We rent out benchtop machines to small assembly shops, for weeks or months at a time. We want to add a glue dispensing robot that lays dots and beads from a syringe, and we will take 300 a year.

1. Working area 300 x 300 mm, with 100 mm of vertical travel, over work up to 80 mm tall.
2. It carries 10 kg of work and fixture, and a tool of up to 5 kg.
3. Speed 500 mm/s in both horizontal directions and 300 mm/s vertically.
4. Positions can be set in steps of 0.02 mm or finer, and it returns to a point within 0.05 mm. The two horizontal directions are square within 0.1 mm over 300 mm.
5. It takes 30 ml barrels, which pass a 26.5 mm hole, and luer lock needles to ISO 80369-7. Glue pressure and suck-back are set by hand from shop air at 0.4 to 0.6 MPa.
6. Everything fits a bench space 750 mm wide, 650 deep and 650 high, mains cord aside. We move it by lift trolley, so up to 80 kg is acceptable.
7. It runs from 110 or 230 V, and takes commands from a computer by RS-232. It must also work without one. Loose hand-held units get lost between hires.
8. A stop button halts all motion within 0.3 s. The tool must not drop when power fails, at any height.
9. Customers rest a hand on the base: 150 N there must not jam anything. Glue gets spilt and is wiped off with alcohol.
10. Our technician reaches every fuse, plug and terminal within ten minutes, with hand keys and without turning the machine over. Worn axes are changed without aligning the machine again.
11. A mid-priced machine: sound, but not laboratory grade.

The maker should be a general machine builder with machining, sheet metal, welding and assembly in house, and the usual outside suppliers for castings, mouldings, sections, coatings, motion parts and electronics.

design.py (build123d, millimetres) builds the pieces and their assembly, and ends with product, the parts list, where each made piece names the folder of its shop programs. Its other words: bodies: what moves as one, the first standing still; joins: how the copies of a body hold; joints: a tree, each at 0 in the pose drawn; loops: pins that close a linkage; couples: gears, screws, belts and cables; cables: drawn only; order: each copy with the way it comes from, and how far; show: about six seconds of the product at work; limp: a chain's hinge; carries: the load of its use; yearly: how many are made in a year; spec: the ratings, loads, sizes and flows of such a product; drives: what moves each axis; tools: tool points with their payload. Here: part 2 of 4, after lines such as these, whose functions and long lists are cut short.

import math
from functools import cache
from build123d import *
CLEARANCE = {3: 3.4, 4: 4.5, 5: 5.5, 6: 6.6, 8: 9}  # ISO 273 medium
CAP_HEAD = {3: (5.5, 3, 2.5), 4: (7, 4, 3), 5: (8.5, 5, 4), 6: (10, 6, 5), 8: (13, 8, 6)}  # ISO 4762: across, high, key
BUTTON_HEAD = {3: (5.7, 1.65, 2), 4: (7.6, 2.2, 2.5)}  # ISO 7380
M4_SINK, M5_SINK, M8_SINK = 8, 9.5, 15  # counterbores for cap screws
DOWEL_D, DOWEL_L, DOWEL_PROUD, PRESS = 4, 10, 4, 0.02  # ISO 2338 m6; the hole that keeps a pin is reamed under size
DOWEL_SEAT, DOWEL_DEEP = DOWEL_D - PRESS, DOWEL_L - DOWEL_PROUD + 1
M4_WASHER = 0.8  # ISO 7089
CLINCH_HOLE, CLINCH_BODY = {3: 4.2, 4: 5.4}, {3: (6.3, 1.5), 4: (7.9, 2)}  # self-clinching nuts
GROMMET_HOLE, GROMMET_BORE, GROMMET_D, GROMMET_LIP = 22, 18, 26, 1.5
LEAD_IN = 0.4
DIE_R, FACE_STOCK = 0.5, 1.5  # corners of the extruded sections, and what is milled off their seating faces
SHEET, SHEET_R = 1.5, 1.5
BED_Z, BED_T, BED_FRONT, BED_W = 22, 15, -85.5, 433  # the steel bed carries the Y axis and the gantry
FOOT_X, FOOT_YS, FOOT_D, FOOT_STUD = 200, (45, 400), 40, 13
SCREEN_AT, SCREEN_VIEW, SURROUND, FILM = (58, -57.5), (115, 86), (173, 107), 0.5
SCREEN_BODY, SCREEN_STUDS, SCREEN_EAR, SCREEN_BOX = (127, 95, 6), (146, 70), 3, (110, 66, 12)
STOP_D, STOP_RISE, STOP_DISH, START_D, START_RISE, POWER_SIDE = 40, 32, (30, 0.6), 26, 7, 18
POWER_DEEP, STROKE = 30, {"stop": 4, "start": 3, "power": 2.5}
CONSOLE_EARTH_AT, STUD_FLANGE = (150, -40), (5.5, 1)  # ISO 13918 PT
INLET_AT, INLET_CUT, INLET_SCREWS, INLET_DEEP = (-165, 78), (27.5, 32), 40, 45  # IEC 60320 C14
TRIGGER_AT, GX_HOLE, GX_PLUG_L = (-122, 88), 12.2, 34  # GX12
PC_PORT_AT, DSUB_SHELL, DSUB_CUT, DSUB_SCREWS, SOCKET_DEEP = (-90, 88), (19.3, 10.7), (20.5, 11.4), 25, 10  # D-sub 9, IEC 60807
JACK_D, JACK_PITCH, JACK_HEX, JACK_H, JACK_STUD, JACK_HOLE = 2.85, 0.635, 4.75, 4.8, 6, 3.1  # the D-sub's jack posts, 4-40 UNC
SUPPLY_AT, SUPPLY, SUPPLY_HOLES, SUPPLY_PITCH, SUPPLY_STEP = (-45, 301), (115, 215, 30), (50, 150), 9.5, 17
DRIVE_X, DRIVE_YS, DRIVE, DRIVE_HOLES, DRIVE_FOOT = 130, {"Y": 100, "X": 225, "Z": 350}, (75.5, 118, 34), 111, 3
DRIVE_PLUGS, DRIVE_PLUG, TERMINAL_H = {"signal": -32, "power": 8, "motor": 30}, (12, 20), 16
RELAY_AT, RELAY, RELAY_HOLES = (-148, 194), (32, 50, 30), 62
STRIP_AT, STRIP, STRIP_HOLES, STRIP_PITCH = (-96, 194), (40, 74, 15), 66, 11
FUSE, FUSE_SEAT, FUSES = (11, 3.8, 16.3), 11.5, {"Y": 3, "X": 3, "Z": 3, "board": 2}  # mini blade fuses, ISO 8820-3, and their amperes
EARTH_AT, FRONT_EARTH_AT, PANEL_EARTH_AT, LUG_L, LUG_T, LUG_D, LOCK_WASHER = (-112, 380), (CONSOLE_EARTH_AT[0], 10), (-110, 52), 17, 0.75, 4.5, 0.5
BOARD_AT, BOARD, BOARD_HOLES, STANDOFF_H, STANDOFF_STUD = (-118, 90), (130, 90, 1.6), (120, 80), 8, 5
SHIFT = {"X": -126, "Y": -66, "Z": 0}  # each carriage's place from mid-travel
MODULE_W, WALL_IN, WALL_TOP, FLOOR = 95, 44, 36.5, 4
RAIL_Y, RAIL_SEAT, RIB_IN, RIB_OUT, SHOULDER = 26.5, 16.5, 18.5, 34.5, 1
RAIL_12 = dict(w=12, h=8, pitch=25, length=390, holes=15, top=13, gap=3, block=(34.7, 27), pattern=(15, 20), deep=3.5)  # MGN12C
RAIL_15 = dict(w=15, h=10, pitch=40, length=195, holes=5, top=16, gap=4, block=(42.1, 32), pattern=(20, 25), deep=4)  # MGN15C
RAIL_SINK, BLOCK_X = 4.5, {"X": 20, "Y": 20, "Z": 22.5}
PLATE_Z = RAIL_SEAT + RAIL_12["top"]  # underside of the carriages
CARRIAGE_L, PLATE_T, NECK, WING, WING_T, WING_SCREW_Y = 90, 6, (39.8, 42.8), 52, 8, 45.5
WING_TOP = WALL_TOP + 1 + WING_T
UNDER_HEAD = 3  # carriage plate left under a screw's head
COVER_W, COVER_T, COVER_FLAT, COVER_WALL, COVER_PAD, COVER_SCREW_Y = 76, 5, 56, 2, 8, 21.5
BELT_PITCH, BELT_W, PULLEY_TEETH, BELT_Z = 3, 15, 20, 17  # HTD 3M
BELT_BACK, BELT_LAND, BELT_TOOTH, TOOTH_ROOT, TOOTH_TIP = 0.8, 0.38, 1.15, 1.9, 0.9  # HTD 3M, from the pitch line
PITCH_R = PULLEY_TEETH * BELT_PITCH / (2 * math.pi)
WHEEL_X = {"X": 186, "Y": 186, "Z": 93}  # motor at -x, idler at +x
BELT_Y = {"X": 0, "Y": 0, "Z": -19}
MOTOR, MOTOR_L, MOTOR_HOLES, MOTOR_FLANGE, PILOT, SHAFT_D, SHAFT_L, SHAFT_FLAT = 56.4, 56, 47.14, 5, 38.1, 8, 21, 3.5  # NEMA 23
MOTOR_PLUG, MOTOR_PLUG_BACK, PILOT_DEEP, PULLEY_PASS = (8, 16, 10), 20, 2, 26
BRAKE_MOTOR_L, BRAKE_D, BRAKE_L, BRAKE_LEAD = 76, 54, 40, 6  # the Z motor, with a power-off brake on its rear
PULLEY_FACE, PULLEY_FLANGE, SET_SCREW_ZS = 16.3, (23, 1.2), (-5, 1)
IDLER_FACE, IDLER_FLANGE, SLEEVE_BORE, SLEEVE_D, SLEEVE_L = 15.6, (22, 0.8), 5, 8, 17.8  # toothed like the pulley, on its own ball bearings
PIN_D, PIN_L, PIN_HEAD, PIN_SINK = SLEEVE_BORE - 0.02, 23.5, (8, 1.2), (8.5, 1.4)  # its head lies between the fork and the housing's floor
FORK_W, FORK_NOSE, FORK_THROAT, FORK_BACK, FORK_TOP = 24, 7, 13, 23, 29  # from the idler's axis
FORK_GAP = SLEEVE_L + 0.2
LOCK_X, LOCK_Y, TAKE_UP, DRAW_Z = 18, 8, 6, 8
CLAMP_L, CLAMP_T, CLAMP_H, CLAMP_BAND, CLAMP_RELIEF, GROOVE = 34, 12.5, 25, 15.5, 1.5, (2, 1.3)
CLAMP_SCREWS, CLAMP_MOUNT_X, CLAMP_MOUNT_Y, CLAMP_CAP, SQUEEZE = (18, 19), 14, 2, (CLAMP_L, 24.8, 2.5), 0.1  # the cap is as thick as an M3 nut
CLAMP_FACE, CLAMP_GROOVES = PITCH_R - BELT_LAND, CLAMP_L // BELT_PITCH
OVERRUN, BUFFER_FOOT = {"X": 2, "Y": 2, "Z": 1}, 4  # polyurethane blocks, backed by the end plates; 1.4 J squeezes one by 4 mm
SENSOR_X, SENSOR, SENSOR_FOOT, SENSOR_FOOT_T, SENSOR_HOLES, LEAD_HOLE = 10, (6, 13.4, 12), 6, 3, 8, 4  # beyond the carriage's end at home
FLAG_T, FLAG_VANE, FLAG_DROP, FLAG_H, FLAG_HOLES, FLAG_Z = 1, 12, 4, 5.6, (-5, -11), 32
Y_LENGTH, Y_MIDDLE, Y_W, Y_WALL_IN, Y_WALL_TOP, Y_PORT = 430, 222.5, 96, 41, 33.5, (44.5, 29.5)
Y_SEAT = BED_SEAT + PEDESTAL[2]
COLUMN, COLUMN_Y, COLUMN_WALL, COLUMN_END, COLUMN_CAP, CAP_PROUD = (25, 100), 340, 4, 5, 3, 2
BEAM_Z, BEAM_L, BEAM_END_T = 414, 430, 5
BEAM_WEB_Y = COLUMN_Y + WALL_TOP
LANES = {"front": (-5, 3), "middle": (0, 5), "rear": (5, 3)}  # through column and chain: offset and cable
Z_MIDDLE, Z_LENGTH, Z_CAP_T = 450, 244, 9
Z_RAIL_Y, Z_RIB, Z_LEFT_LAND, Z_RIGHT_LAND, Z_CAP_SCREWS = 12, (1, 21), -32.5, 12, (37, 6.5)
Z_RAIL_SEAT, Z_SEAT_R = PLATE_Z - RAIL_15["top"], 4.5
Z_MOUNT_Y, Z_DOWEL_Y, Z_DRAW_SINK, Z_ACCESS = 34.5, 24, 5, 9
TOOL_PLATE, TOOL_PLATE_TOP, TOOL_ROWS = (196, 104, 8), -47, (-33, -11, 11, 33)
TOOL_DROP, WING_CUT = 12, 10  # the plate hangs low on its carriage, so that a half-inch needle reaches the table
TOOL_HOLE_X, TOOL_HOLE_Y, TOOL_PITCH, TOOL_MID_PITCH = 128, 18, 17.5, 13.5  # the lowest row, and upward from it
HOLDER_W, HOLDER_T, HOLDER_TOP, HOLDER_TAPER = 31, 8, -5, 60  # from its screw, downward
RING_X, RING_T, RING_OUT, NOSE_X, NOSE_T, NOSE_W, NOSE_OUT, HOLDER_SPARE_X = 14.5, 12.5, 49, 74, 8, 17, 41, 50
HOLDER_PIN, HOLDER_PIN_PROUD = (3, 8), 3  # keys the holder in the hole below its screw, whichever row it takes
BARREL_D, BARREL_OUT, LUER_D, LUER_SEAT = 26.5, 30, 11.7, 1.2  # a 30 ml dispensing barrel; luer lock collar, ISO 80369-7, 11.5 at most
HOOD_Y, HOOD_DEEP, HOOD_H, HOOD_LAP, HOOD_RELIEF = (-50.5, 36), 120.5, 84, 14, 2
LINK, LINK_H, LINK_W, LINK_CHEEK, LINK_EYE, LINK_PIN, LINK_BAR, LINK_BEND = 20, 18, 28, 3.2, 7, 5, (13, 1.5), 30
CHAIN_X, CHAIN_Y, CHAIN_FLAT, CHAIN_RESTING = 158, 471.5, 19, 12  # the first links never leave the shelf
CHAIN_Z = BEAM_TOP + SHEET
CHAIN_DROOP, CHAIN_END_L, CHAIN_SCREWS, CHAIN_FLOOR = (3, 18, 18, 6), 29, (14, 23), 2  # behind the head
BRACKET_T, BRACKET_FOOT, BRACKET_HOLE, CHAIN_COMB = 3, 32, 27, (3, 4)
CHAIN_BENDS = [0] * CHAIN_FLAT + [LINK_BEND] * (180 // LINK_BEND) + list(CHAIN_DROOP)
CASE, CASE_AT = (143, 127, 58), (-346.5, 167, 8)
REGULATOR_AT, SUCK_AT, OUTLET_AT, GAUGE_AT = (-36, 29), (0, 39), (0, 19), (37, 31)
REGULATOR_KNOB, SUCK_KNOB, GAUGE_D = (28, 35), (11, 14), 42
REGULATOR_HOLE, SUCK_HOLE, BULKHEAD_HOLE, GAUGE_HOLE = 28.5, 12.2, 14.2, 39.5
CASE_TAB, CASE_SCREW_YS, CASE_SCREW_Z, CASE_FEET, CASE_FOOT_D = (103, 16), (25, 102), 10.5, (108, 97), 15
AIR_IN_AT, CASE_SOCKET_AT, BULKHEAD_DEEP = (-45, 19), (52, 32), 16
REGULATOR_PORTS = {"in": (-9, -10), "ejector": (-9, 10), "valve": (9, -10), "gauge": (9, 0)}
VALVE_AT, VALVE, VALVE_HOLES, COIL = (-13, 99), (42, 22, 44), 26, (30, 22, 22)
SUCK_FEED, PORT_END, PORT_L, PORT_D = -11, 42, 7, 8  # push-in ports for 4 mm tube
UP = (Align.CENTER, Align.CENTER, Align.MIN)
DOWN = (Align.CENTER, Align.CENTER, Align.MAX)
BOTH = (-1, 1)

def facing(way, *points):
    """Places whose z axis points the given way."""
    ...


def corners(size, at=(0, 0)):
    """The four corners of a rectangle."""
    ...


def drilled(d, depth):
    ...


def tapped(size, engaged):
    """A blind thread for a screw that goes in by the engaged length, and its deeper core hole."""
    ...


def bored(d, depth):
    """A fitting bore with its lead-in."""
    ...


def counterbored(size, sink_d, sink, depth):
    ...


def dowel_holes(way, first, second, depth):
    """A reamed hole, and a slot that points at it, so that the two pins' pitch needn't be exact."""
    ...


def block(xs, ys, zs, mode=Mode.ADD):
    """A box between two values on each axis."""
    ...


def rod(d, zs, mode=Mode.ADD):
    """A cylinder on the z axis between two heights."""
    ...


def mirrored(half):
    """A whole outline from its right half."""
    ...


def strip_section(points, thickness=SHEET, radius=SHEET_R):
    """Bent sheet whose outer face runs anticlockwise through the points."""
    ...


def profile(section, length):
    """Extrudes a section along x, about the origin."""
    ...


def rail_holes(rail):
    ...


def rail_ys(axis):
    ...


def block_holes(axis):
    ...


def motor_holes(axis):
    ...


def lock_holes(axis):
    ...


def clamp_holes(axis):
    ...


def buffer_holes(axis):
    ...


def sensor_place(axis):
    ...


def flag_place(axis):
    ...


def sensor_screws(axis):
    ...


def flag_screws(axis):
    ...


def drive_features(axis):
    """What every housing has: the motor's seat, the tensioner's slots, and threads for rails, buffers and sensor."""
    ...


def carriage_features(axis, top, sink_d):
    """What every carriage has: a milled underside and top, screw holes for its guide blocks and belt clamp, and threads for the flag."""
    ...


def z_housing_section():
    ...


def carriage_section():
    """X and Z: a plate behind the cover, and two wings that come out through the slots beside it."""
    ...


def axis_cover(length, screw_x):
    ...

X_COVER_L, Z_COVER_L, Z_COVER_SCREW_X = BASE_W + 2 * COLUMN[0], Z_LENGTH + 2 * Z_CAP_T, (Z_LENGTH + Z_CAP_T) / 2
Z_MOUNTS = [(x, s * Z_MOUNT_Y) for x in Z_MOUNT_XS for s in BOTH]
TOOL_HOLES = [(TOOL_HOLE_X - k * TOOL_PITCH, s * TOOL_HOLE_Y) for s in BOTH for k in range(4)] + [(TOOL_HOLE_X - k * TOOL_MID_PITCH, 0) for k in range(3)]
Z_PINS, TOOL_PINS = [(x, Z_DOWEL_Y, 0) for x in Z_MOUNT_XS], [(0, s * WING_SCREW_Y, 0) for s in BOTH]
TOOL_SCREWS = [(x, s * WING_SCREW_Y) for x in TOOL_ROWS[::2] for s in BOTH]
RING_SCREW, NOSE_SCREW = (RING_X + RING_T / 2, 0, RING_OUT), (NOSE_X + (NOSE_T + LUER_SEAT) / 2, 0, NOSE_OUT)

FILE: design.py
def make_z_housing():
    with BuildPart() as housing:
        profile(z_housing_section(), Z_LENGTH)
        with BuildSketch(Plane.XY.offset(Z_RAIL_SEAT)):  # the rail's seat, with a shoulder on the belt's side
            with Locations((0, Z_RAIL_Y - RAIL_15["w"] / 2)):
                RectangleRounded(RAIL_15["length"] + 2 * Z_SEAT_R, RAIL_15["w"] + 7, Z_SEAT_R, align=(Align.CENTER, Align.MIN))
        extrude(amount=RAIL_SEAT - Z_RAIL_SEAT, mode=Mode.SUBTRACT)
        drive_features("Z")
        with Locations(*[(x, y, RAIL_SEAT) for x, y in Z_MOUNTS]):
            counterbored(5, M5_SINK, RAIL_SEAT - FLOOR, RAIL_SEAT)
        dowel_holes("-z", *Z_PINS, DOWEL_PROUD + 1)
        for way, x in (("-x", -Z_LENGTH / 2), ("+x", Z_LENGTH / 2)):
            with Locations(*facing(way, *[(x, s * Z_CAP_SCREWS[0], Z_CAP_SCREWS[1]) for s in BOTH])):
                tapped(4, 7)
    return housing.part


def make_z_cap():
    """Drawn flat, in the housing's section."""
    with BuildPart() as cap:
        with BuildSketch():
            RectangleRounded(MODULE_W, WALL_TOP, 1, align=(Align.CENTER, Align.MIN))
        extrude(amount=Z_CAP_T)
        with Locations(*[(s * Z_CAP_SCREWS[0], Z_CAP_SCREWS[1], Z_CAP_T) for s in BOTH]):
            drilled(CLEARANCE[4], Z_CAP_T)
        with Locations((BELT_Y["Z"], DRAW_Z, Z_CAP_T)):
            counterbored(4, M4_SINK, Z_DRAW_SINK, Z_CAP_T)
        with Locations(*facing("+y", *[(s * COVER_SCREW_Y, WALL_TOP, Z_CAP_T / 2) for s in BOTH])):
            tapped(3, 5)
    return cap.part


def make_z_cover():
    return axis_cover(Z_COVER_L, Z_COVER_SCREW_X)


def make_z_carriage():
    """At mid-travel two holes in its plate lie over the housing's upper screws, so that the axis goes on and off whole."""
    plate, end = PLATE_Z + PLATE_T, -CARRIAGE_L / 2
    with BuildPart() as carriage:
        profile(carriage_section(), CARRIAGE_L)
        carriage_features("Z", WING_TOP, 6)
        block((end, end + WING_CUT), (-WING, WING), (plate, WING_TOP), Mode.SUBTRACT)  # the wings end with the tool plate
        with Locations((TOOL_DROP, 0, WING_TOP)):
            with Locations(*TOOL_SCREWS):
                drilled(5, WING_T)
            with Locations(*TOOL_PINS):
                bored(DOWEL_SEAT, WING_T)
        with Locations(*[(x, y, plate) for x, y in Z_MOUNTS[:2]]):
            drilled(Z_ACCESS, PLATE_T + FACE_STOCK)
    return carriage.part


def make_tool_plate():
    length, width, t = TOOL_PLATE
    with BuildPart() as plate:
        with BuildSketch():
            with Locations((TOOL_PLATE_TOP + length / 2, 0)):
                RectangleRounded(length, width, 3)
        extrude(amount=t)
        with Locations(*[(x, s * WING_SCREW_Y, t) for x in TOOL_ROWS for s in BOTH]):
            counterbored(5, M5_SINK, CAP_HEAD[5][1], t)
        with Locations(*[(x, y, t) for x, y in TOOL_HOLES]):
            drilled(4, t)  # M4, for tools
        with Locations((TOOL_HOLE_X + TOOL_MID_PITCH, 0, t)):  # for the holder's pin
            bored(HOLDER_PIN[0], HOLDER_PIN_PROUD + 1)
        dowel_holes("-z", *TOOL_PINS, DOWEL_PROUD + 1)
    return plate.part


def holder_outline():
    with BuildSketch() as outline:
        Polygon(*[(x, -y) for y, x in mirrored([(HOLDER_W / 2, HOLDER_TOP), (HOLDER_W / 2, HOLDER_TAPER), (NOSE_W / 2, NOSE_X), (NOSE_W / 2, NOSE_X + NOSE_T)])], align=None)
        fillet(outline.vertices().filter_by_position(Axis.X, HOLDER_TAPER, NOSE_X), 8.5)
    return outline.sketch


def make_barrel_holder():
    """A ring for the barrel and a nose with a cone seat for its luer lock, each with a clamp screw; its flat back fits every row of the tool plate."""
    with BuildPart() as holder:
        extrude(holder_outline(), amount=RING_OUT, dir=(0, 0, 1))
        for xs, low in (((HOLDER_TOP, RING_X), HOLDER_T), ((RING_X + RING_T, NOSE_X), HOLDER_T), ((NOSE_X, NOSE_X + NOSE_T), NOSE_OUT)):
            block(xs, (-HOLDER_W, HOLDER_W), (low, RING_OUT), Mode.SUBTRACT)
        with Locations(*facing("-x", (RING_X, 0, BARREL_OUT))):
            bored(BARREL_D, RING_T)
        with Locations(*facing("-x", (NOSE_X, 0, BARREL_OUT))):
            CounterSinkHole(LUER_D / 2, LUER_D / 2 + LUER_SEAT, NOSE_T, 90)
        with Locations((0, 0, HOLDER_T), (HOLDER_SPARE_X, 0, HOLDER_T)):
            drilled(CLEARANCE[4], HOLDER_T)
        with Locations(RING_SCREW):
            drilled(4, RING_OUT - BARREL_OUT)
        with Locations(NOSE_SCREW):
            drilled(3, NOSE_OUT - BARREL_OUT)
        with Locations(*facing("-z", (TOOL_MID_PITCH, 0))):
            bored(HOLDER_PIN[0] - PRESS, HOLDER_PIN[1] - HOLDER_PIN_PROUD + 0.5)
    return holder.part


# ---- The three axes' frames, and the chain's path

FRAME = {"X": Plane((0, BEAM_WEB_Y, BEAM_Z), x_dir=(1, 0, 0), z_dir=(0, -1, 0)).location,
         "Y": Plane((0, Y_MIDDLE, Y_SEAT), x_dir=(0, 1, 0), z_dir=(0, 0, 1)).location,
         "Z": Plane((SHIFT["X"], BEAM_WEB_Y - WING_TOP, Z_MIDDLE), x_dir=(0, 0, -1), z_dir=(0, -1, 0)).location}
SLIDE = {axis: frame * Pos(SHIFT[axis]) for axis, frame in FRAME.items()}
SECTION = Plane.YZ.location  # lays a flat end plate across a module


def chain_path():
    """The place of each link, from the fixed end on; the last is the moving end's."""
    place, path = Location((CHAIN_X, CHAIN_Y, CHAIN_Z + LINK_H / 2), (0, 180, 0)), []
    for bend in CHAIN_BENDS:
        path.append(place := place * Rot(0, bend, 0))
        place = place * Pos(LINK)
    return path


CHAIN = chain_path()
HOOD_BACK = BEAM_WEB_Y - WING_TOP + HOOD_DEEP
BRACKET = CHAIN[-1] * Pos(0, 0, -LINK_H / 2 - BRACKET_T)
BRACKET_SCREWS = [BRACKET * place for x in CHAIN_SCREWS for place in facing("+y", (x, HOOD_BACK - CHAIN_Y, BRACKET_HOLE))]


def make_motor_hood():
    """Covers the Z motor and its brake, and carries the chain's moving end; in the Z housing's frame. Sides and back are bent down from the top."""
    top, (left, right) = -Z_LENGTH / 2 - Z_CAP_T - SHEET, HOOD_Y
    low, corner = top + HOOD_H, SHEET + SHEET_R + HOOD_RELIEF / 2
    with BuildPart() as hood:
        extrude(Plane.XY.offset(corner - HOOD_DEEP) * strip_section([(low, right), (top, right), (top, left), (low, left)]), amount=HOOD_DEEP - corner - HOOD_RELIEF, dir=(0, 0, 1))
        extrude(Plane.XZ.offset(-left - corner) * strip_section([(top, HOOD_LAP), (top, -HOOD_DEEP), (low, -HOOD_DEEP)]), amount=right - left - 2 * corner, dir=(0, 1, 0))
        block((top, top + SHEET), (-MODULE_W / 2, MODULE_W / 2), (0, HOOD_LAP))
        with Locations(*facing("-x", *[(top, s * Z_CAP_SCREWS[0], Z_CAP_SCREWS[1]) for s in BOTH])):
            drilled(CLEARANCE[4], SHEET)
        with Locations(*[FRAME["Z"].inverse() * place for place in BRACKET_SCREWS]):
            drilled(CLINCH_HOLE[3], SHEET)
    return hood.part


def make_chain_bracket():
    foot = HOOD_BACK - CHAIN_Y
    with BuildPart() as bracket:
        extrude(Plane.YZ.offset(CHAIN_SCREWS[0] - 5) * strip_section([(foot, BRACKET_FOOT), (foot, 0), (LINK_W / 2, 0)], BRACKET_T, BRACKET_T), amount=CHAIN_SCREWS[1] - CHAIN_SCREWS[0] + 10, dir=(1, 0, 0))
        with Locations(*[(x, 0, BRACKET_T) for x in CHAIN_SCREWS]):
            drilled(3, BRACKET_T)
        with Locations(*facing("-y", *[(x, foot, BRACKET_HOLE) for x in CHAIN_SCREWS])):
            drilled(CLEARANCE[3], BRACKET_T)
    return bracket.part


# ---- Pieces that the three belt drives share

def fork_outline():
    with BuildSketch() as outline:
        with Locations(((FORK_BACK - FORK_NOSE) / 2, 0)):
            Rectangle(FORK_BACK + FORK_NOSE, FORK_W)
        fillet(outline.vertices().group_by(Axis.X)[0], 5)
    return outline.sketch


def make_tensioner_fork():
    """About the idler's axis; z as in the module."""
    with BuildPart() as fork:
        extrude(Pos(0, 0, FLOOR) * fork_outline(), amount=FORK_TOP - FLOOR)
        block((-FORK_NOSE, FORK_THROAT), (-FORK_W, FORK_W), (BELT_Z - FORK_GAP / 2, BELT_Z + FORK_GAP / 2), Mode.SUBTRACT)
        with Locations(*facing("-z", (0, 0, FLOOR))):
            drilled(*PIN_SINK)
        with Locations(*facing("-z", (0, 0, FLOOR + PIN_SINK[1]))):
            bored(SLEEVE_BORE, FORK_TOP - FLOOR)
        with Locations(*facing("-z", *[(LOCK_X, s * LOCK_Y, FLOOR) for s in BOTH])):
            tapped(4, 8)
        with Locations(*facing("+x", (FORK_BACK, 0, DRAW_Z))):
            tapped(4, FORK_BACK - FORK_THROAT)
    return fork.part


def make_idler_pin():
    """A slip fit in the fork and in the idler's sleeve; z from under its head."""
    with BuildPart() as pin:
        rod(PIN_D, (0, PIN_L))
        chamfer(pin.edges().group_by(Axis.Z)[-1], LEAD_IN)
        rod(PIN_HEAD[0], (-PIN_HEAD[1], 0))
    return pin.part


def make_belt_clamp():
    """Hangs under the carriage, inside the belt's loop; its grooves take five teeth of each of the belt's ends."""
    back = CLAMP_FACE - CLAMP_T
    with BuildPart() as clamp:
        block((-CLAMP_L / 2, CLAMP_L / 2), (back, CLAMP_FACE - CLAMP_RELIEF), (PLATE_Z - CLAMP_H, PLATE_Z))
        block((-CLAMP_L / 2, CLAMP_L / 2), (back, CLAMP_FACE), (BELT_Z - CLAMP_BAND / 2, BELT_Z + CLAMP_BAND / 2))
        with Locations((0, CLAMP_FACE, BELT_Z)), GridLocations(BELT_PITCH, 0, CLAMP_GROOVES, 1):
            Box(GROOVE[0], 2 * GROOVE[1], CLAMP_BAND, mode=Mode.SUBTRACT)
        with Locations(*facing("-y", *[(x, back, z) for x, z in corners(CLAMP_SCREWS, (0, BELT_Z))])):
            drilled(CLEARANCE[3], CLAMP_T)
        with Locations(*[(s * CLAMP_MOUNT_X, CLAMP_MOUNT_Y, PLATE_Z) for s in BOTH]):
            tapped(3, 7)
    return clamp.part


def make_clamp_cap():
    with BuildPart() as cap:
        with BuildSketch():
            RectangleRounded(*CLAMP_CAP[:2], 1.5)
            with Locations(*corners(CLAMP_SCREWS)):
                Circle(3 / 2, mode=Mode.SUBTRACT)
        extrude(amount=CLAMP_CAP[2])
    return cap.part


def make_home_flag():
    """Its foot lies on the carriage's end; its vane runs into the sensor's slot."""
    side = FLAG_T / 2
    with BuildPart() as flag:
        extrude(Plane.XY.offset(-FLAG_H / 2) * strip_section([(FLAG_VANE, side), (0, side), (0, FLAG_HOLES[1] - 3)], FLAG_T, FLAG_T), amount=FLAG_H, dir=(0, 0, 1))
        block((4 * FLAG_T, FLAG_VANE), (-side, side), (-FLAG_H / 2 - FLAG_DROP, 0))
        with Locations(*facing("-x", *[(0, y, 0) for y in FLAG_HOLES])):
            drilled(3.2, FLAG_T)
    return flag.part


# ---- Dispense controller's case

CASE_SCREWS = [place for way, s in (("-x", -1), ("+x", 1)) for place in facing(way, *[(s * CASE[0] / 2, y, CASE_SCREW_Z) for y in CASE_SCREW_YS])]
CASE_FOOT_SPOTS = corners(CASE_FEET, (0, CASE[1] / 2))
VALVE_SCREWS = [(VALVE_AT[0] + s * VALVE_HOLES / 2, VALVE_AT[1]) for s in BOTH]


def make_controller_tray():
    """Face, floor and back in one strip, with a tab at each side for the hood's screws."""
    (w, deep, high), (tab_l, tab_h), bend = CASE, CASE_TAB, SHEET + SHEET_R
    half, top = w / 2 - SHEET, high - SHEET - 0.2
    with BuildPart() as tray:
        profile(strip_section([(0, top), (0, 0), (deep, 0), (deep, top)]), 2 * half - 0.4)
        fillet(tray.edges().filter_by(Axis.Y).group_by(Axis.Z)[-1], 2)
        with Locations(*[(s * half, deep / 2) for s in BOTH]):  # bend reliefs
            Box(2 * (bend + 1), tab_l + 4, 2 * SHEET, mode=Mode.SUBTRACT)
        extrude(Plane.XZ.offset(-(deep - tab_l) / 2) * strip_section([(-half, tab_h), (-half, 0), (half, 0), (half, tab_h)]), amount=tab_l, dir=(0, 1, 0))
        for d, (x, z) in ((REGULATOR_HOLE, REGULATOR_AT), (SUCK_HOLE, SUCK_AT), (BULKHEAD_HOLE, OUTLET_AT), (GAUGE_HOLE, GAUGE_AT)):
            with Locations(*facing("-y", (x, 0, z))):
                drilled(d, SHEET)
        for d, (x, z) in ((BULKHEAD_HOLE, AIR_IN_AT), (GX_HOLE, CASE_SOCKET_AT)):
            with Locations(*facing("+y", (x, deep, z))):
                drilled(d, SHEET)
        with Locations(*CASE_SCREWS, *facing("-z", *CASE_FOOT_SPOTS)):
            drilled(CLINCH_HOLE[3], 2 * SHEET)
        with Locations(*facing("-z", *VALVE_SCREWS)):
            drilled(CLEARANCE[3], SHEET)
    return tray.part


def make_controller_hood():
    w, deep, high = CASE
    with BuildPart() as hood:
        extrude(Plane.XZ * strip_section([(w / 2, 0), (w / 2, high), (-w / 2, high), (-w / 2, 0)]), amount=deep, dir=(0, 1, 0))
        with Locations(*CASE_SCREWS):
            drilled(CLEARANCE[3], SHEET)
    return hood.part


# ---- Bought: fasteners

def hexagon(across, zs, mode=Mode.ADD):
    with BuildSketch(Plane.XY.offset(min(zs))) as section:
        RegularPolygon(across / 2, 6, major_radius=False)
    extrude(section.sketch, amount=abs(zs[1] - zs[0]), dir=(0, 0, 1), mode=mode)


def tube(outside, inside, zs):
    with BuildPart() as ring:
        rod(outside, zs)
        rod(inside, zs, Mode.SUBTRACT)
    return ring.part


@cache
def make_cap_screw(size, length):
    across, high, key = CAP_HEAD[size]
    with BuildPart() as screw:
        rod(across, (0, high))
        chamfer(screw.edges().group_by(Axis.Z)[-1], size / 12)
        rod(size, (-length, 0))
        hexagon(key, (high / 2, high), Mode.SUBTRACT)
    return screw.part


@cache
def make_button_screw(size, length):
    across, high, key = BUTTON_HEAD[size]
    with BuildPart() as screw:
        with BuildSketch(Plane.XZ):
            with BuildLine():
                Polyline((0.62 * key, high), (0, high), (0, -length), (size / 2, -length), (size / 2, 0), (across / 2, 0), (across / 2, 0.15 * high))
                RadiusArc((across / 2, 0.15 * high), (0.62 * key, high), -0.6 * across)
            make_face()
        revolve(axis=Axis.Z)
        hexagon(key, (0.4 * high, high), Mode.SUBTRACT)
    return screw.part


@cache
def make_clinch_nut(size):
    across, high = CLINCH_BODY[size]
    with BuildPart() as nut:
        rod(across, (0, high))
        rod(CLINCH_HOLE[size], (-0.9, 0))
        rod(size, (-0.9, high), Mode.SUBTRACT)
    return nut.part


def make_jack_post():
    with BuildPart() as post:
        hexagon(JACK_HEX, (0, JACK_H))
        rod(JACK_D, (-JACK_STUD, 0))
        rod(JACK_D, (1, JACK_H), Mode.SUBTRACT)
    return post.part


def make_earth_stud():
    with BuildPart() as stud:
        rod(STUD_FLANGE[0], (0, STUD_FLANGE[1]))
        rod(4, (0, 10))
    return stud.part


def make_grommet():
    with BuildPart() as grommet:
        for zs in ((0, GROMMET_LIP), (-COLUMN_WALL - GROMMET_LIP, -COLUMN_WALL)):
            rod(GROMMET_D, zs)
        fillet(grommet.edges().filter_by(GeomType.CIRCLE), 0.5)
        rod(GROMMET_HOLE, (-COLUMN_WALL, 0))
        rod(GROMMET_BORE, (-COLUMN_WALL - GROMMET_LIP, GROMMET_LIP), Mode.SUBTRACT)
    return grommet.part


@cache
def make_set_screw():
    with BuildPart() as screw:
        rod(4, (-4, 0))
        chamfer(screw.edges().group_by(Axis.Z)[0], 0.45)
        hexagon(2, (-1.5, 0), Mode.SUBTRACT)
    return screw.part


@cache
def make_nut(size, across, high):
    with BuildPart() as nut:
        hexagon(across, (0, high))
        rod(size, (0, high), Mode.SUBTRACT)
    return nut.part


@cache
def make_pin(d, length):
    with BuildPart() as pin:
        rod(d, (0, length))
        chamfer(pin.edges().filter_by(GeomType.CIRCLE), d / 10)
    return pin.part


def make_lock_washer():
    with BuildPart() as washer:
        with BuildSketch():
            Circle(4)
            Circle(4.3 / 2, mode=Mode.SUBTRACT)
            with PolarLocations(4, 8):
                Rectangle(2, 1, mode=Mode.SUBTRACT)
        extrude(amount=LOCK_WASHER)
    return washer.part


def make_stud():
    with BuildPart() as stud:
        rod(3, (0, 10))
    return stud.part


def make_standoff():
    with BuildPart() as standoff:
        hexagon(5.5, (0, STANDOFF_H))
        rod(3, (-STANDOFF_STUD, 0))
        rod(3, (2, STANDOFF_H), Mode.SUBTRACT)
    return standoff.part


def make_levelling_foot():
    with BuildPart() as foot:
        with Locations((0, 0, -BED_Z)):
            Cylinder(FOOT_D / 2, 6, align=UP)
        with Locations((0, 0, 6 - BED_Z)):
            Cone(FOOT_D / 2, 9, 9, align=UP)
        rod(8, (15 - BED_Z, FOOT_STUD))
    return foot.part


def make_rubber_foot():
    with BuildPart() as foot:
        Cone(CASE_FOOT_D / 2, CASE_FOOT_D / 2 - 1, CASE_AT[2], align=UP)
        with Locations((0, 0, CASE_AT[2])):
            counterbored(3, 6.8, CASE_AT[2] - 2.2, CASE_AT[2])
    return foot.part


# ---- Bought: guides and drive parts

def rail_section(rail, play=0):
    """With a ball track in each flank."""
    w, h = rail["w"] / 2 + play, rail["h"]
    with BuildSketch() as section:
        Polygon(*mirrored([(w, 0), (w, 0.45 * h), (w - 1, 0.58 * h), (w - 1, 0.68 * h), (w, 0.8 * h), (w, h + play)]), align=None)
    return section.sketch


def make_rail(rail):
    with BuildPart() as bar:
        profile(rail_section(rail), rail["length"])
        with Locations(*[(x, 0, rail["h"]) for x in rail_holes(rail)]):
            counterbored(3, 6, RAIL_SINK, rail["h"])
    return bar.part


def make_guide_block(rail):
    length, width = rail["block"]
    with BuildPart() as carriage:
        block((-length / 2, length / 2), (0.4 - width / 2, width / 2 - 0.4), (rail["gap"], rail["top"] - 0.5))
        block((6.5 - length / 2, length / 2 - 6.5), (-width / 2, width / 2), (rail["gap"], rail["top"]))
        extrude(Plane.YZ * rail_section(rail, 0.05), amount=length, both=True, mode=Mode.SUBTRACT)
        with Locations(*[(x, y, rail["top"]) for x, y in corners(rail["pattern"])]):
            drilled(3, rail["deep"])
    return carriage.part


def motor_section():
    """Behind the flange the corners are cut away for the screws."""
    with BuildSketch() as section:
        Rectangle(MOTOR, MOTOR)
        with Locations(*corners((MOTOR, MOTOR))):
            RectangleRounded(2 * (MOTOR - MOTOR_HOLES), 2 * (MOTOR - MOTOR_HOLES), 4.6, mode=Mode.SUBTRACT)
        Circle(SHAFT_D / 2 + 0.05, mode=Mode.SUBTRACT)
    return section.sketch


def make_motor_flange():
    with BuildPart() as flange:
        with BuildSketch():
            RectangleRounded(MOTOR, MOTOR, 4.6)
            with Locations(*corners((MOTOR_HOLES, MOTOR_HOLES))):
                Circle(5.1 / 2, mode=Mode.SUBTRACT)
        extrude(amount=-MOTOR_FLANGE)
        rod(PILOT, (0, 1.6))
        rod(SHAFT_D + 0.1, (-MOTOR_FLANGE, 1.6), Mode.SUBTRACT)
    return flange.part


def make_motor_stator(length):
    with BuildPart() as stator:
        extrude(Plane.XY.offset(-length) * motor_section(), amount=length - MOTOR_FLANGE, dir=(0, 0, 1))
        with Locations(((MOTOR + MOTOR_PLUG[0]) / 2, 0, MOTOR_PLUG_BACK - length)):
            Box(*MOTOR_PLUG)
    return stator.part


def make_brake():
    """Springs close it on the motor's rear shaft; its coil opens it."""
    with BuildPart() as brake:
        rod(BRAKE_D, (-BRAKE_L, 0))
        chamfer(brake.edges().group_by(Axis.Z)[0], 1)
        with Locations((BRAKE_D / 2 + BRAKE_LEAD / 2, 0, -BRAKE_L / 2)):  # its plug
            Box(BRAKE_LEAD + 2, BRAKE_LEAD, BRAKE_LEAD)
        rod(SHAFT_D + 0.1, (2 - BRAKE_L, 0), Mode.SUBTRACT)
    return brake.part


def make_motor_shaft(inside):
    with BuildPart() as shaft:
        rod(SHAFT_D, (-inside, SHAFT_L))
        chamfer(shaft.edges().group_by(Axis.Z)[-1], 0.5)
        block((SHAFT_FLAT, SHAFT_D), (-SHAFT_D, SHAFT_D), (SHAFT_L - 15, SHAFT_L), Mode.SUBTRACT)
    return shaft.part


def toothed_wheel(face, flange):
    (flange_d, flange_t), half = flange, face / 2
    with BuildPart() as wheel:
        with BuildSketch():
            Circle(PITCH_R - BELT_LAND)
            with PolarLocations(PITCH_R - BELT_LAND, PULLEY_TEETH):
                RectangleRounded(2 * GROOVE[1], GROOVE[0], 0.85, mode=Mode.SUBTRACT)
        extrude(amount=half, both=True)
        for s in BOTH:
            rod(flange_d, (s * half, s * (half + flange_t)))
    return wheel.part


@cache
def make_idler():
    with BuildPart() as idler:
        add(toothed_wheel(IDLER_FACE, IDLER_FLANGE))
        Cylinder(SLEEVE_D / 2 + 0.05, SLEEVE_L, mode=Mode.SUBTRACT)
    return idler.part


def make_idler_sleeve():
    """The inner rings of the idler's two bearings, with their spacer."""
    return tube(SLEEVE_D, SLEEVE_BORE, (-SLEEVE_L / 2, SLEEVE_L / 2))


@cache
def make_pulley():
    with BuildPart() as pulley:
        add(toothed_wheel(PULLEY_FACE, PULLEY_FLANGE))
        with BuildSketch():  # a D bore
            Circle(SHAFT_D / 2)
            with Locations((SHAFT_FLAT + SHAFT_D / 2, 0)):
                Rectangle(SHAFT_D, SHAFT_D, mode=Mode.SUBTRACT)
        extrude(amount=PULLEY_FACE, both=True, mode=Mode.SUBTRACT)
        with Locations(*facing("+x", *[(PITCH_R, 0, z) for z in SET_SCREW_ZS])):
            drilled(4, PITCH_R)
    return pulley.part


def belt_teeth(axis):
    return 4 * WHEEL_X[axis] // BELT_PITCH + PULLEY_TEETH


def on_belt(centre, along, outside):
    """The point so far along the pitch line from the top of the motor's pulley, and so far outside it."""
    sign, along = (1, along) if along < 2 * centre + math.pi * PITCH_R else (-1, along - 2 * centre - math.pi * PITCH_R)
    angle, r = max(along - 2 * centre, 0) / PITCH_R, PITCH_R + outside
    return sign * (min(along, 2 * centre) - centre + r * math.sin(angle)), sign * r * math.cos(angle)


@cache
def make_belt(axis):
    centre, teeth = WHEEL_X[axis], belt_teeth(axis)
    tooth = ((-TOOTH_ROOT / 2, 0), (-TOOTH_TIP / 2, BELT_TOOTH), (TOOTH_TIP / 2, BELT_TOOTH), (TOOTH_ROOT / 2, 0))
    with BuildPart() as belt:
        with BuildSketch():
            SlotCenterToCenter(2 * centre, 2 * (PITCH_R + BELT_BACK))
            Polygon(*[on_belt(centre, (k * BELT_PITCH + a) % (teeth * BELT_PITCH), -BELT_LAND - h) for k in range(teeth) for a, h in tooth], align=None, mode=Mode.SUBTRACT)
        extrude(amount=BELT_W / 2, both=True)
    return belt.part


def make_buffer(size):
    with BuildPart() as buffer:
        Box(*size, align=UP)
        fillet(buffer.edges().filter_by(Axis.Z), 1)
        with Locations((0, 0, size[2])):
            counterbored(3, 6, size[2] - BUFFER_FOOT, size[2])
    return buffer.part


def make_home_sensor():
    length, width, high = SENSOR
    with BuildPart() as sensor:
        Box(*SENSOR, align=UP)
        block((-length, length), (-2.5, 2.5), (4, high), Mode.SUBTRACT)
        block((0, SENSOR_FOOT + 3), (-width / 2, width / 2), (0, SENSOR_FOOT_T))
        with Locations(*[(SENSOR_FOOT, s * SENSOR_HOLES / 2, SENSOR_FOOT_T) for s in BOTH]):
            drilled(3.2, SENSOR_FOOT_T)
        rod(LEAD_HOLE - 0.2, (-RAIL_SEAT - 1, 0))  # the lead's sleeve
    return sensor.part


# ---- Bought: cable chain. x runs from pivot to pivot, +z is the outside of the bend

def chain_cheeks(start, end, eye, pin):
    """Two side walls, with outer cheeks and eyes at the start, and inner cheeks and pins at the end. Their shoulders stop the bend."""
    h, wedge, half, lap = LINK_H / 2, LINK_H / 2 * math.tan(math.radians(LINK_BEND / 2)), LINK_W / 2, LINK_CHEEK / 2
    with BuildPart() as cheeks:
        with BuildSketch(Plane.XZ.offset(-half)):
            Polygon((start + 0.05, h), (start + 0.05, 0), (start + 0.05 + wedge * eye, -h), (end - 0.05 - wedge * pin, -h), (end - 0.05, 0), (end - 0.05, h), align=None)
        extrude(amount=LINK_CHEEK)
        outer, inner = (half - lap + 0.1, half), (half - LINK_CHEEK, half - lap - 0.1)
        for x, own, room, present in ((start, outer, (inner[0], outer[0]), eye), (end, inner, (inner[1], half), pin)):
            if present:
                with Locations(*facing("+y", (x, 0, 0))):
                    rod(2 * LINK_EYE + 0.4, room, Mode.SUBTRACT)
                    rod(2 * LINK_EYE, own)
                    rod(*((LINK_PIN + 0.1, own, Mode.SUBTRACT) if own is outer else (LINK_PIN, room)))
        mirror(about=Plane.XZ)
    return cheeks.part


@cache
def make_chain_link():
    with BuildPart() as link:
        add(chain_cheeks(0, LINK, True, True))
        with Locations(*[(LINK / 2, 0, s * (LINK_H - LINK_BAR[1]) / 2) for s in BOTH]):
            Box(LINK_BAR[0], LINK_W - 2 * LINK_CHEEK, LINK_BAR[1])
    return link.part

def chain_end(way):
    """The fixed end lies behind its pivot with its floor outside; the moving end ahead of it, with its floor inside."""
    inside, floor = LINK_W / 2 - LINK_CHEEK, -way * LINK_H / 2
    with BuildPart() as end:
        add(chain_cheeks(*sorted((0, way * CHAIN_END_L)), way > 0, way < 0))
        block((way * (LINK_EYE + 1), way * (CHAIN_END_L - 1)), (-inside, inside), (floor, floor + way * CHAIN_FLOOR))
        with BuildSketch(Plane.XZ):  # the cheeks run out toward the floor
            Polygon((way * LINK_EYE, -floor), (way * CHAIN_END_L, -floor), (way * CHAIN_END_L, floor + 2 * way * CHAIN_FLOOR), align=None)
        extrude(amount=LINK_W, both=True, mode=Mode.SUBTRACT)
        block((way * (LINK_EYE + 1), way * (LINK_EYE + 1 + CHAIN_COMB[0])), (-inside, inside), (floor, way * CHAIN_COMB[1]))  # a comb that grips the cables
        for y, d in LANES.values():
            with Locations((way * (LINK_EYE + 1 + CHAIN_COMB[0] / 2), y)):
                Cylinder(d / 2, CHAIN_COMB[0], rotation=(0, 90, 0), mode=Mode.SUBTRACT)
                Box(CHAIN_COMB[0], 0.7 * d, CHAIN_COMB[1], align=UP if way > 0 else DOWN, mode=Mode.SUBTRACT)
        with Locations(*[(way * x, 0, LINK_H / 2) for x in CHAIN_SCREWS]):
            drilled(CLEARANCE[3], LINK_H)
    return end.part


def make_chain_fixed_end():
    return chain_end(-1)


def make_chain_moving_end():
    return chain_end(1)


# ---- Bought: electrics on the bed

SUPPLY_TERMINALS = {name: ((k - 4) * SUPPLY_PITCH, (SUPPLY_STEP - SUPPLY[1]) / 2) for k, name in enumerate(("L", "N", "PE", "0V 1", "0V 2", "0V 3", "24V 1", "24V 2", "24V 3"))}
STRIP_WAYS = {name: (k - 2) * STRIP_PITCH for k, name in enumerate((*FUSES, "0V"))}


def make_power_supply():
    w, length, high = SUPPLY
    with BuildPart() as supply:
        Box(*SUPPLY, align=UP)
        block((-w, w), (-length, SUPPLY_STEP - length / 2), (TERMINAL_H, high), Mode.SUBTRACT)
        with Locations((0, (SUPPLY_STEP - length) / 2, TERMINAL_H)), GridLocations(SUPPLY_PITCH, 0, len(SUPPLY_TERMINALS) + 1, 1):
            Box(1, 12, 5, align=UP)
        with Locations((0, 55, high)), PolarLocations(18, 8):  # the fan's grille
            Box(20, 6, 4, mode=Mode.SUBTRACT)
        with Locations(*facing("-z", *corners(SUPPLY_HOLES))):
            drilled(4, 6)
    return supply.part


def make_stepper_drive():
    w, length, high = DRIVE
    with BuildPart() as drive:
        Box(w, length, DRIVE_FOOT, align=UP)
        Box(w, DRIVE_HOLES - 10, high, align=UP)
        with Locations(*[(0, s * DRIVE_HOLES / 2, DRIVE_FOOT) for s in BOTH]):
            drilled(CLEARANCE[4], DRIVE_FOOT)
        for y in DRIVE_PLUGS.values():
            block((-w / 2 - DRIVE_PLUG[0], -w / 2), (y - DRIVE_PLUG[1] / 2, y + DRIVE_PLUG[1] / 2), (DRIVE_FOOT + 2, TERMINAL_H))
    return drive.part


def make_relay():
    with BuildPart() as relay:
        Box(*RELAY, align=UP)
        Box(14, RELAY_HOLES + 10, DRIVE_FOOT, align=UP)
        with Locations(*[(0, s * RELAY_HOLES / 2, DRIVE_FOOT) for s in BOTH]):
            drilled(CLEARANCE[4], DRIVE_FOOT)
    return relay.part


def make_terminal_strip():
    """Each way has a feed screw on the left, a fuse in the middle, except on the 0 V way, and the outlet's screws on the right."""
    w, length, high = STRIP
    with BuildPart() as strip:
        Box(w, length, DRIVE_FOOT, align=UP)
        Box(w, len(STRIP_WAYS) * STRIP_PITCH + 1, high + 4, align=UP)
        with Locations(*[(s * w / 2, y, high) for y in STRIP_WAYS.values() for s in BOTH]):
            Box(w - FUSE[0] - 6, STRIP_PITCH - 1.5, 4, align=UP, mode=Mode.SUBTRACT)
        with Locations(*[(0, STRIP_WAYS[name], FUSE_SEAT) for name in FUSES]):
            Box(FUSE[0], FUSE[1] - 2 * PRESS, FUSE[2], align=UP, mode=Mode.SUBTRACT)  # the sockets' spring contacts grip the fuses
        with Locations(*[(0, s * STRIP_HOLES / 2, DRIVE_FOOT) for s in BOTH]):
            drilled(CLEARANCE[4], DRIVE_FOOT)
    return strip.part


def make_fuse():
    with BuildPart() as fuse:
        Box(*FUSE, align=UP)
        chamfer(fuse.edges().filter_by(Axis.Y).group_by(Axis.Z)[-1], 0.5)
    return fuse.part


def make_earth_lug():
    with BuildPart() as lug:
        rod(8, (0, LUG_T))
        block((-2, 2), (0, 9), (0, LUG_T))
        with Locations(*facing("+y", (0, 0, LUG_D / 2))):
            rod(LUG_D, (7, LUG_L))
        rod(4.3, (0, LUG_T), Mode.SUBTRACT)
    return lug.part


# ---- Bought: panel units. z = 0 is the panel's outer face, +z points out

def flanged_unit(flange, screws, body, deep):
    """A body that goes through a cut-out from outside, on a flange with two screws."""
    with BuildPart() as unit:
        with BuildSketch():
            RectangleRounded(*flange[:2], 3)
            with GridLocations(screws, 0, 2, 1):
                Circle(CLEARANCE[3] / 2, mode=Mode.SUBTRACT)
        extrude(amount=flange[2])
        with BuildSketch():
            RectangleRounded(*body, 2)
        extrude(amount=-deep)
    return unit.part


def make_mains_inlet():
    with BuildPart() as inlet:
        add(flanged_unit((48, 36, 3), INLET_SCREWS, (27, 31.5), INLET_DEEP))
        with BuildSketch(Plane.XY.offset(3)) as mouth:  # IEC 60320 C14
            with Locations((0, 5)):
                Rectangle(24, 16)
            chamfer(mouth.vertices().group_by(Axis.Y)[-1], 4)
            with Locations((-7, 3), (7, 3), (0, 7)):
                Rectangle(2, 4, mode=Mode.SUBTRACT)
        extrude(amount=-17, mode=Mode.SUBTRACT)
        block((-11, 11), (-14, -6), (3, 4))  # the fuse drawer
    return inlet.part


def make_pc_port():
    with BuildPart() as port:
        add(flanged_unit((31, 12.6, 1), DSUB_SCREWS, DSUB_SHELL, SOCKET_DEEP))
        with BuildSketch() as shell:
            Trapezoid(17, 8, 80, rotation=180)
            fillet(shell.vertices(), 2)
        extrude(amount=7)
    return port.part


def make_trigger_socket():
    with BuildPart() as socket:
        rod(12, (-SOCKET_DEEP, 8))
        rod(15, (-SHEET - 2, -SHEET))
        rod(9.6, (-0.5, 8), Mode.SUBTRACT)
    return socket.part


def make_trigger_plug():
    with BuildPart() as plug:
        rod(15, (3, 13))
        rod(12, (3, 8), Mode.SUBTRACT)
        rod(9.3, (0, 8))
        rod(13, (13, GX_PLUG_L - 8))
        rod(8, (13, GX_PLUG_L))
    return plug.part


def make_screen_module():
    w, high, deep = SCREEN_BODY
    with BuildPart() as screen:
        with Locations((0, 0, -SHEET)):
            Box(*SCREEN_BODY, align=DOWN)
            Box(SCREEN_STUDS[0] + 10, SCREEN_STUDS[1] + 10, SCREEN_EAR, align=DOWN)
            Box(*SCREEN_BOX[:2], deep + SCREEN_BOX[2], align=DOWN)
            with Locations(*corners(SCREEN_STUDS)):
                drilled(CLEARANCE[3], SCREEN_EAR)
    return screen.part


def make_screen_glass():
    with BuildPart() as glass:
        with BuildSketch():
            RectangleRounded(SCREEN_VIEW[0] + 0.4, SCREEN_VIEW[1] + 0.4, 1)
        extrude(amount=-SHEET)
    return glass.part


BARREL_DEEP = 14


def button_barrel(collar_d, collar_h, bore):
    with BuildPart() as barrel:
        rod(collar_d, (0, collar_h))
        fillet(barrel.edges().group_by(Axis.Z)[-1], 1)
        rod(22, (-BARREL_DEEP, 0))
        rod(bore + 0.2, (1, collar_h), Mode.SUBTRACT)
    return barrel.part


def make_stop_barrel():
    return button_barrel(29.5, 10, 18)


def make_stop_head():
    with BuildPart() as head:
        rod(STOP_D, (STOP_RISE - 14, STOP_RISE))
        fillet(head.edges().group_by(Axis.Z)[-1], 3.5)
        with Locations((0, 0, STOP_RISE)):  # a rim stands round its face
            drilled(*STOP_DISH)
        with Locations((0, 0, STOP_RISE - 14)), PolarLocations(STOP_D / 2 + 0.6, 24):  # a fluted rim, to twist it free
            Cylinder(1.2, 10, align=UP, mode=Mode.SUBTRACT)
        rod(18, (1 + STROKE["stop"], STOP_RISE - 14))
    return head.part


def make_start_bezel():
    return button_barrel(START_D + 2, START_RISE, START_D - 2)


def make_start_cap():
    with BuildPart() as cap:
        rod(START_D - 2, (1 + STROKE["start"], START_RISE + 0.5))
        fillet(cap.edges().group_by(Axis.Z)[-1], 0.5)
    return cap.part


def make_contact_block(size):
    w, high, deep = size
    with BuildPart() as contacts:
        with BuildSketch(Plane.XY.offset(-BARREL_DEEP)):
            RectangleRounded(w, high, 2)
        extrude(amount=BARREL_DEEP - deep)
        block((-0.4, 0.4), (-high, high), (-deep, -BARREL_DEEP - 6), Mode.SUBTRACT)
    return contacts.part


def make_power_switch():
    with BuildPart() as switch:
        with BuildSketch():
            RectangleRounded(POWER_SIDE, POWER_SIDE, 1)
        extrude(amount=7)
        with Locations((0, 0, 2)):
            Box(POWER_SIDE - 2.8, POWER_SIDE - 2.8, 5, align=UP, mode=Mode.SUBTRACT)
        rod(16, (-BARREL_DEEP, 0))
        rod(15, (-POWER_DEEP, 0))
    return switch.part


def make_power_cap():
    with BuildPart() as cap:
        with Locations((0, 0, 2 + STROKE["power"])):
            Box(POWER_SIDE - 3, POWER_SIDE - 3, 8 - STROKE["power"], align=UP)
        fillet(cap.edges().group_by(Axis.Z)[-1], 0.6)
    return cap.part


def ports(*spots):
    """Push-in ports on the back of a panel unit."""
    with Locations(*spots):
        rod(PORT_D, (-PORT_END, PORT_L - PORT_END))


def make_regulator():
    with BuildPart() as regulator:
        block((-15, 15), (-17, 17), (PORT_L - PORT_END, -SHEET))
        rod(REGULATOR_KNOB[0], (-SHEET, 6))
        rod(10, (6, 18))
        ports(*REGULATOR_PORTS.values())
    return regulator.part


def make_regulator_knob():
    d, rise = REGULATOR_KNOB
    with BuildPart() as knob:
        rod(d - 0.4, (6, rise))
        fillet(knob.edges().group_by(Axis.Z)[-1], 2.5)
        with Locations((0, 0, 12)), PolarLocations(d / 2 + 0.6, 12):
            Cylinder(1.8, rise, align=UP, mode=Mode.SUBTRACT)
        rod(10.1, (6, 18), Mode.SUBTRACT)
    return knob.part


def make_regulator_nut():
    return tube(REGULATOR_KNOB[0] + 5, REGULATOR_KNOB[0], (0, 4))


def make_ejector():
    with BuildPart() as ejector:
        block((SUCK_FEED - 5, 7), (-7, 7), (PORT_L - PORT_END, -SHEET))
        rod(12, (-SHEET, 4))
        rod(4, (4, 10))
        ports((0, 0), (SUCK_FEED, 0))
    return ejector.part


def make_ejector_knob():
    d, rise = SUCK_KNOB
    with BuildPart() as knob:
        rod(d, (4, rise))
        chamfer(knob.edges().group_by(Axis.Z)[-1], 0.8)
        rod(4.1, (4, 10), Mode.SUBTRACT)
    return knob.part


def make_bulkhead():
    with BuildPart() as union:
        hexagon(15, (0, 5))
        rod(13, (5, 12))
        rod(14, (-BULKHEAD_DEEP, 0))
        rod(4, (-BULKHEAD_DEEP, 12), Mode.SUBTRACT)
        rod(9, (7, 12), Mode.SUBTRACT)
    return union.part


def make_bulkhead_collar():
    with BuildPart() as collar:
        rod(12, (12, 15))
        rod(9, (7, 12))
        rod(6, (7, 15), Mode.SUBTRACT)
    return collar.part


DIAL_D, DIAL_TICKS, DIAL_SWEEP = 34, 21, 270


def make_gauge_case():
    with BuildPart() as case:
        rod(GAUGE_D, (0, 6))
        chamfer(case.edges().group_by(Axis.Z)[-1], 1.5)
        rod(GAUGE_HOLE - 0.5, (-24, 0))
        rod(DIAL_D, (1.5, 6), Mode.SUBTRACT)
        hexagon(12, (PORT_L - PORT_END, -24))
        ports((0, 0))
    return case.part


def make_gauge_dial():
    with BuildPart() as dial:
        rod(DIAL_D, (1.5, 2.5))
        with Locations((0, 0, 2.5)), PolarLocations(DIAL_D / 2 - 3, DIAL_TICKS, 90 - DIAL_SWEEP / 2, DIAL_SWEEP, endpoint=True):
            Box(3, 0.5, 0.6, mode=Mode.SUBTRACT)
        rod(1.5, (2.5, 3.5))
    return dial.part


def make_gauge_pointer():
    with BuildPart() as pointer:
        with BuildSketch(Plane.XY.offset(2.5)):
            Polygon((-7, -0.9), (13, -0.3), (13, 0.3), (-7, 0.9), align=None, rotation=90 + DIAL_SWEEP / 2)
            Circle(1.8)
            Circle(0.8, mode=Mode.SUBTRACT)
        extrude(amount=0.8)
    return pointer.part


def make_gauge_window():
    with BuildPart() as window:
        rod(DIAL_D, (4.5, 5.5))
    return window.part


def make_gauge_ring():
    return tube(GAUGE_D + 2, GAUGE_HOLE - 0.5, (0, 5))


VALVE_PORTS = {"P": tuple(a + b for a, b in zip(REGULATOR_AT, REGULATOR_PORTS["valve"])), "A": OUTLET_AT, "R": SUCK_AT}


def make_valve():
    """Stands on the tray's floor; each port faces the one that it is piped to."""
    w, deep, high = VALVE
    with BuildPart() as valve:
        Box(*VALVE, align=UP)
        with Locations(((w + COIL[0]) / 2, 0, CASE_SOCKET_AT[1] - SHEET)):
            Box(*COIL)
        with Locations(*facing("-y", *[(x - VALVE_AT[0], -deep / 2, z - SHEET) for x, z in VALVE_PORTS.values()])):
            rod(PORT_D, (0, PORT_L))
        with Locations(*facing("-z", *[(s * VALVE_HOLES / 2, 0) for s in BOTH])):
            drilled(3, 6)
    return valve.part


# ---- Where each copy stands, in the order of assembly

AXES = ("Y", "X", "Z")
CARRIER = {"Y": "base", "X": "base", "Z": "head"}
MOVER = {"Y": "table", "X": "head", "Z": "slide"}
PLACES, BODIES, JOINS, CAP_SCREWS, BUTTON_SCREWS = {}, {"base": []}, [], set(), set()
FLIP, HERE = Rot(180, 0, 0), [Location()]
LEFT, RIGHT, FRONT, REAR, BELOW, ABOVE = (-1, 0, 0), (1, 0, 0), (0, -1, 0), (0, 1, 0), (0, 0, -1), (0, 0, 1)


def xyz(vector):
    return [round(v, 3) + 0.0 for v in vector]


def toward(place, way=ABOVE):
    """A direction of the place, in the product."""
    return xyz((place * Pos(*way)).position - place.position)


def on(frame, places):
    return [frame * (place if isinstance(place, Location) else Pos(*place)) for place in places]


def fit(piece, places, body="base", way=None, travel=40, **join):
    """One step of assembly. The copies come from the way given, or else along their own z axis."""
    first = len(PLACES.setdefault(piece, []))
    names = [f"{piece}-{first + k + 1}" for k in range(len(places))]
    PLACES[piece] += places
    BODIES.setdefault(body, []).extend(names)
    JOINS.extend([name, other, kind] for kind, other in join.items() for name in names)
    return {"put": names, "from": list(way or toward(places[0])), "travel": travel}


def screws(size, length, places, body="base"):
    CAP_SCREWS.add((size, length))
    return fit(f"Cap screw M{size}x{length}", places, body, travel=length + 10)


def buttons(size, length, places, body="base"):
    BUTTON_SCREWS.add((size, length))
    return fit(f"Button screw M{size}x{length}", places, body, travel=length + 10)


def dowels(places, body, pressed_into):
    """Each stands proud of the face that its place lies on."""
    return fit("Dowel", [place * Pos(0, 0, DOWEL_PROUD - DOWEL_L) for place in places], body, travel=15, press=pressed_into)


def clinched(places, sheet, body="base", depth=SHEET, piece="Clinch nut"):
    """Self-clinching nuts, pressed in from behind."""
    return fit(piece, [place * Pos(0, 0, -depth) * FLIP for place in places], body, travel=5, press=sheet)


def together(*steps):
    return {**steps[0], "put": [name for step in steps for name in step["put"]]}


def group(name, way, travel, *steps):
    """Built aside, and then put in as one."""
    return [{"group": name, "steps": list(steps)}, {"put": ["@" + name], "from": list(way), "travel": travel}]


def laid_in(step, how):
    return {"put": step["put"], "in_place": how}


def wheel(axis, side):
    return FRAME[axis] * Pos(side * WHEEL_X[axis], BELT_Y[axis])


def motor_place(axis):
    """Turned so that its plug points to the right."""
    return wheel(axis, -1) * Rot(0, 0, {"X": 0, "Y": -90, "Z": 90}[axis])


def motor_unit(axis):
    place, fixed, name = motor_place(axis), CARRIER[axis], "Brake motor" if axis == "Z" else "Motor"
    brake = [fit("Brake", on(place, [(0, 0, -BRAKE_MOTOR_L)]), fixed)] if axis == "Z" else []
    return together(fit(f"{name} stator", [place], fixed), fit(f"{name} flange", [place], fixed), fit(f"{name} shaft", [wheel(axis, -1)], f"{axis} rotor"), *brake)


def belt_module(axis):
    """Guides, motor, tensioner, belt, buffers and home sensor, into a housing that lies on the bench. All their screws take medium thread-locker.

    The belt is threaded through the fork and clamped on the bench, dropped over the pulley, and drawn to 40 N."""
    frame, slide, fixed, moving = FRAME[axis], SLIDE[axis], CARRIER[axis], MOVER[axis]
    rail, seat, size, length = (RAIL_15, Z_RAIL_SEAT, "15", 12) if axis == "Z" else (RAIL_12, RAIL_SEAT, "12", 10)
    out, back, along, against = toward(frame), toward(frame, BELOW), toward(frame, RIGHT), toward(frame, LEFT)
    rotor, shaft, hub = f"{axis} rotor", wheel(axis, -1), wheel(axis, 1) * Pos(0, 0, BELT_Z)
    clamp, cap_face, buffers = slide * Pos(0, BELT_Y[axis]), PITCH_R + BELT_BACK - SQUEEZE, on(frame, buffer_holes(axis))
    return [
        fit(f"Rail {size}", on(frame, [(0, y, seat) for y in rail_ys(axis)]), fixed),
        screws(3, length, on(frame, [(x, y, seat + rail["h"] - RAIL_SINK) for y in rail_ys(axis) for x in rail_holes(rail)]), fixed),
        fit(f"Guide block {size}", on(slide, [(s * BLOCK_X[axis], y, seat) for y in rail_ys(axis) for s in BOTH]), moving, along, WHEEL_X[axis] + 100 - SHIFT[axis]),
        *group(f"{axis} motor", back, 100, motor_unit(axis), fit("Pulley", on(shaft, [(0, 0, BELT_Z)]), rotor),
               fit("Set screw", on(shaft, facing("+x", *[(SHAFT_FLAT + 4, 0, BELT_Z + z) for z in SET_SCREW_ZS])), rotor, travel=15)),
        screws(4, 12, on(frame, facing("-z", *[(x, y, -MOTOR_FLANGE) for x, y in motor_holes(axis)])), fixed),
        *group(f"{axis} tensioner", out, 50,
               fit("Tensioner fork", [wheel(axis, 1)], fixed),
               together(fit("Idler", [hub], f"{axis} idler", against, 30), fit("Idler sleeve", [hub], fixed)),
               fit("Idler pin", on(wheel(axis, 1), [(0, 0, FLOOR + PIN_SINK[1])]), fixed, back),
               laid_in(fit("Short belt" if axis == "Z" else "Long belt", on(frame, [(0, BELT_Y[axis], BELT_Z)]), fixed), "threaded"),
               fit("Belt clamp", [clamp], moving),
               fit("Clamp cap", on(clamp, facing("+y", (0, cap_face, BELT_Z))), moving),
               screws(3, 16, on(clamp, facing("-y", *[(x, CLAMP_FACE - CLAMP_T, z) for x, z in corners(CLAMP_SCREWS, (0, BELT_Z))])), moving)),
        fit("Washer M4", on(frame, facing("-z", *lock_holes(axis))), fixed, travel=10),
        screws(4, 12, on(frame, facing("-z", *[(x, y, -M4_WASHER) for x, y in lock_holes(axis)])), fixed),
        fit("Z buffer" if axis == "Z" else "Buffer", buffers, fixed), screws(3, 10, [place * Pos(0, 0, BUFFER_FOOT) for place in buffers], fixed),
        fit("Home sensor", [frame * sensor_place(axis)], fixed),
        buttons(3, 8, [frame * place * Pos(0, 0, SENSOR_FOOT_T) for place in sensor_screws(axis)], fixed)]


def carriage_on(axis):
    """The carriage with its flag, onto the guide blocks and the belt clamp."""
    slide, moving, head = SLIDE[axis], MOVER[axis], buttons if axis == "Y" else screws
    return [*group(f"{axis} carriage", toward(slide), 50, fit(f"{axis} carriage", [slide], moving),
                   fit("Home flag", [slide * flag_place(axis)], moving, toward(slide * flag_place(axis), RIGHT)),
                   buttons(3, 5, [slide * place * Pos(0, 0, FLAG_T) for place in flag_screws(axis)], moving)),
            *[head(3, length, on(slide, [(x, y, PLATE_Z + UNDER_HEAD) for x, y in holes]), moving) for length, holes in ((6, block_holes(axis)), (10, clamp_holes(axis)))]]


def draw_screw(axis, x):
    return screws(4, 16, on(FRAME[axis], facing("+x", (x, BELT_Y[axis], DRAW_Z))), CARRIER[axis])
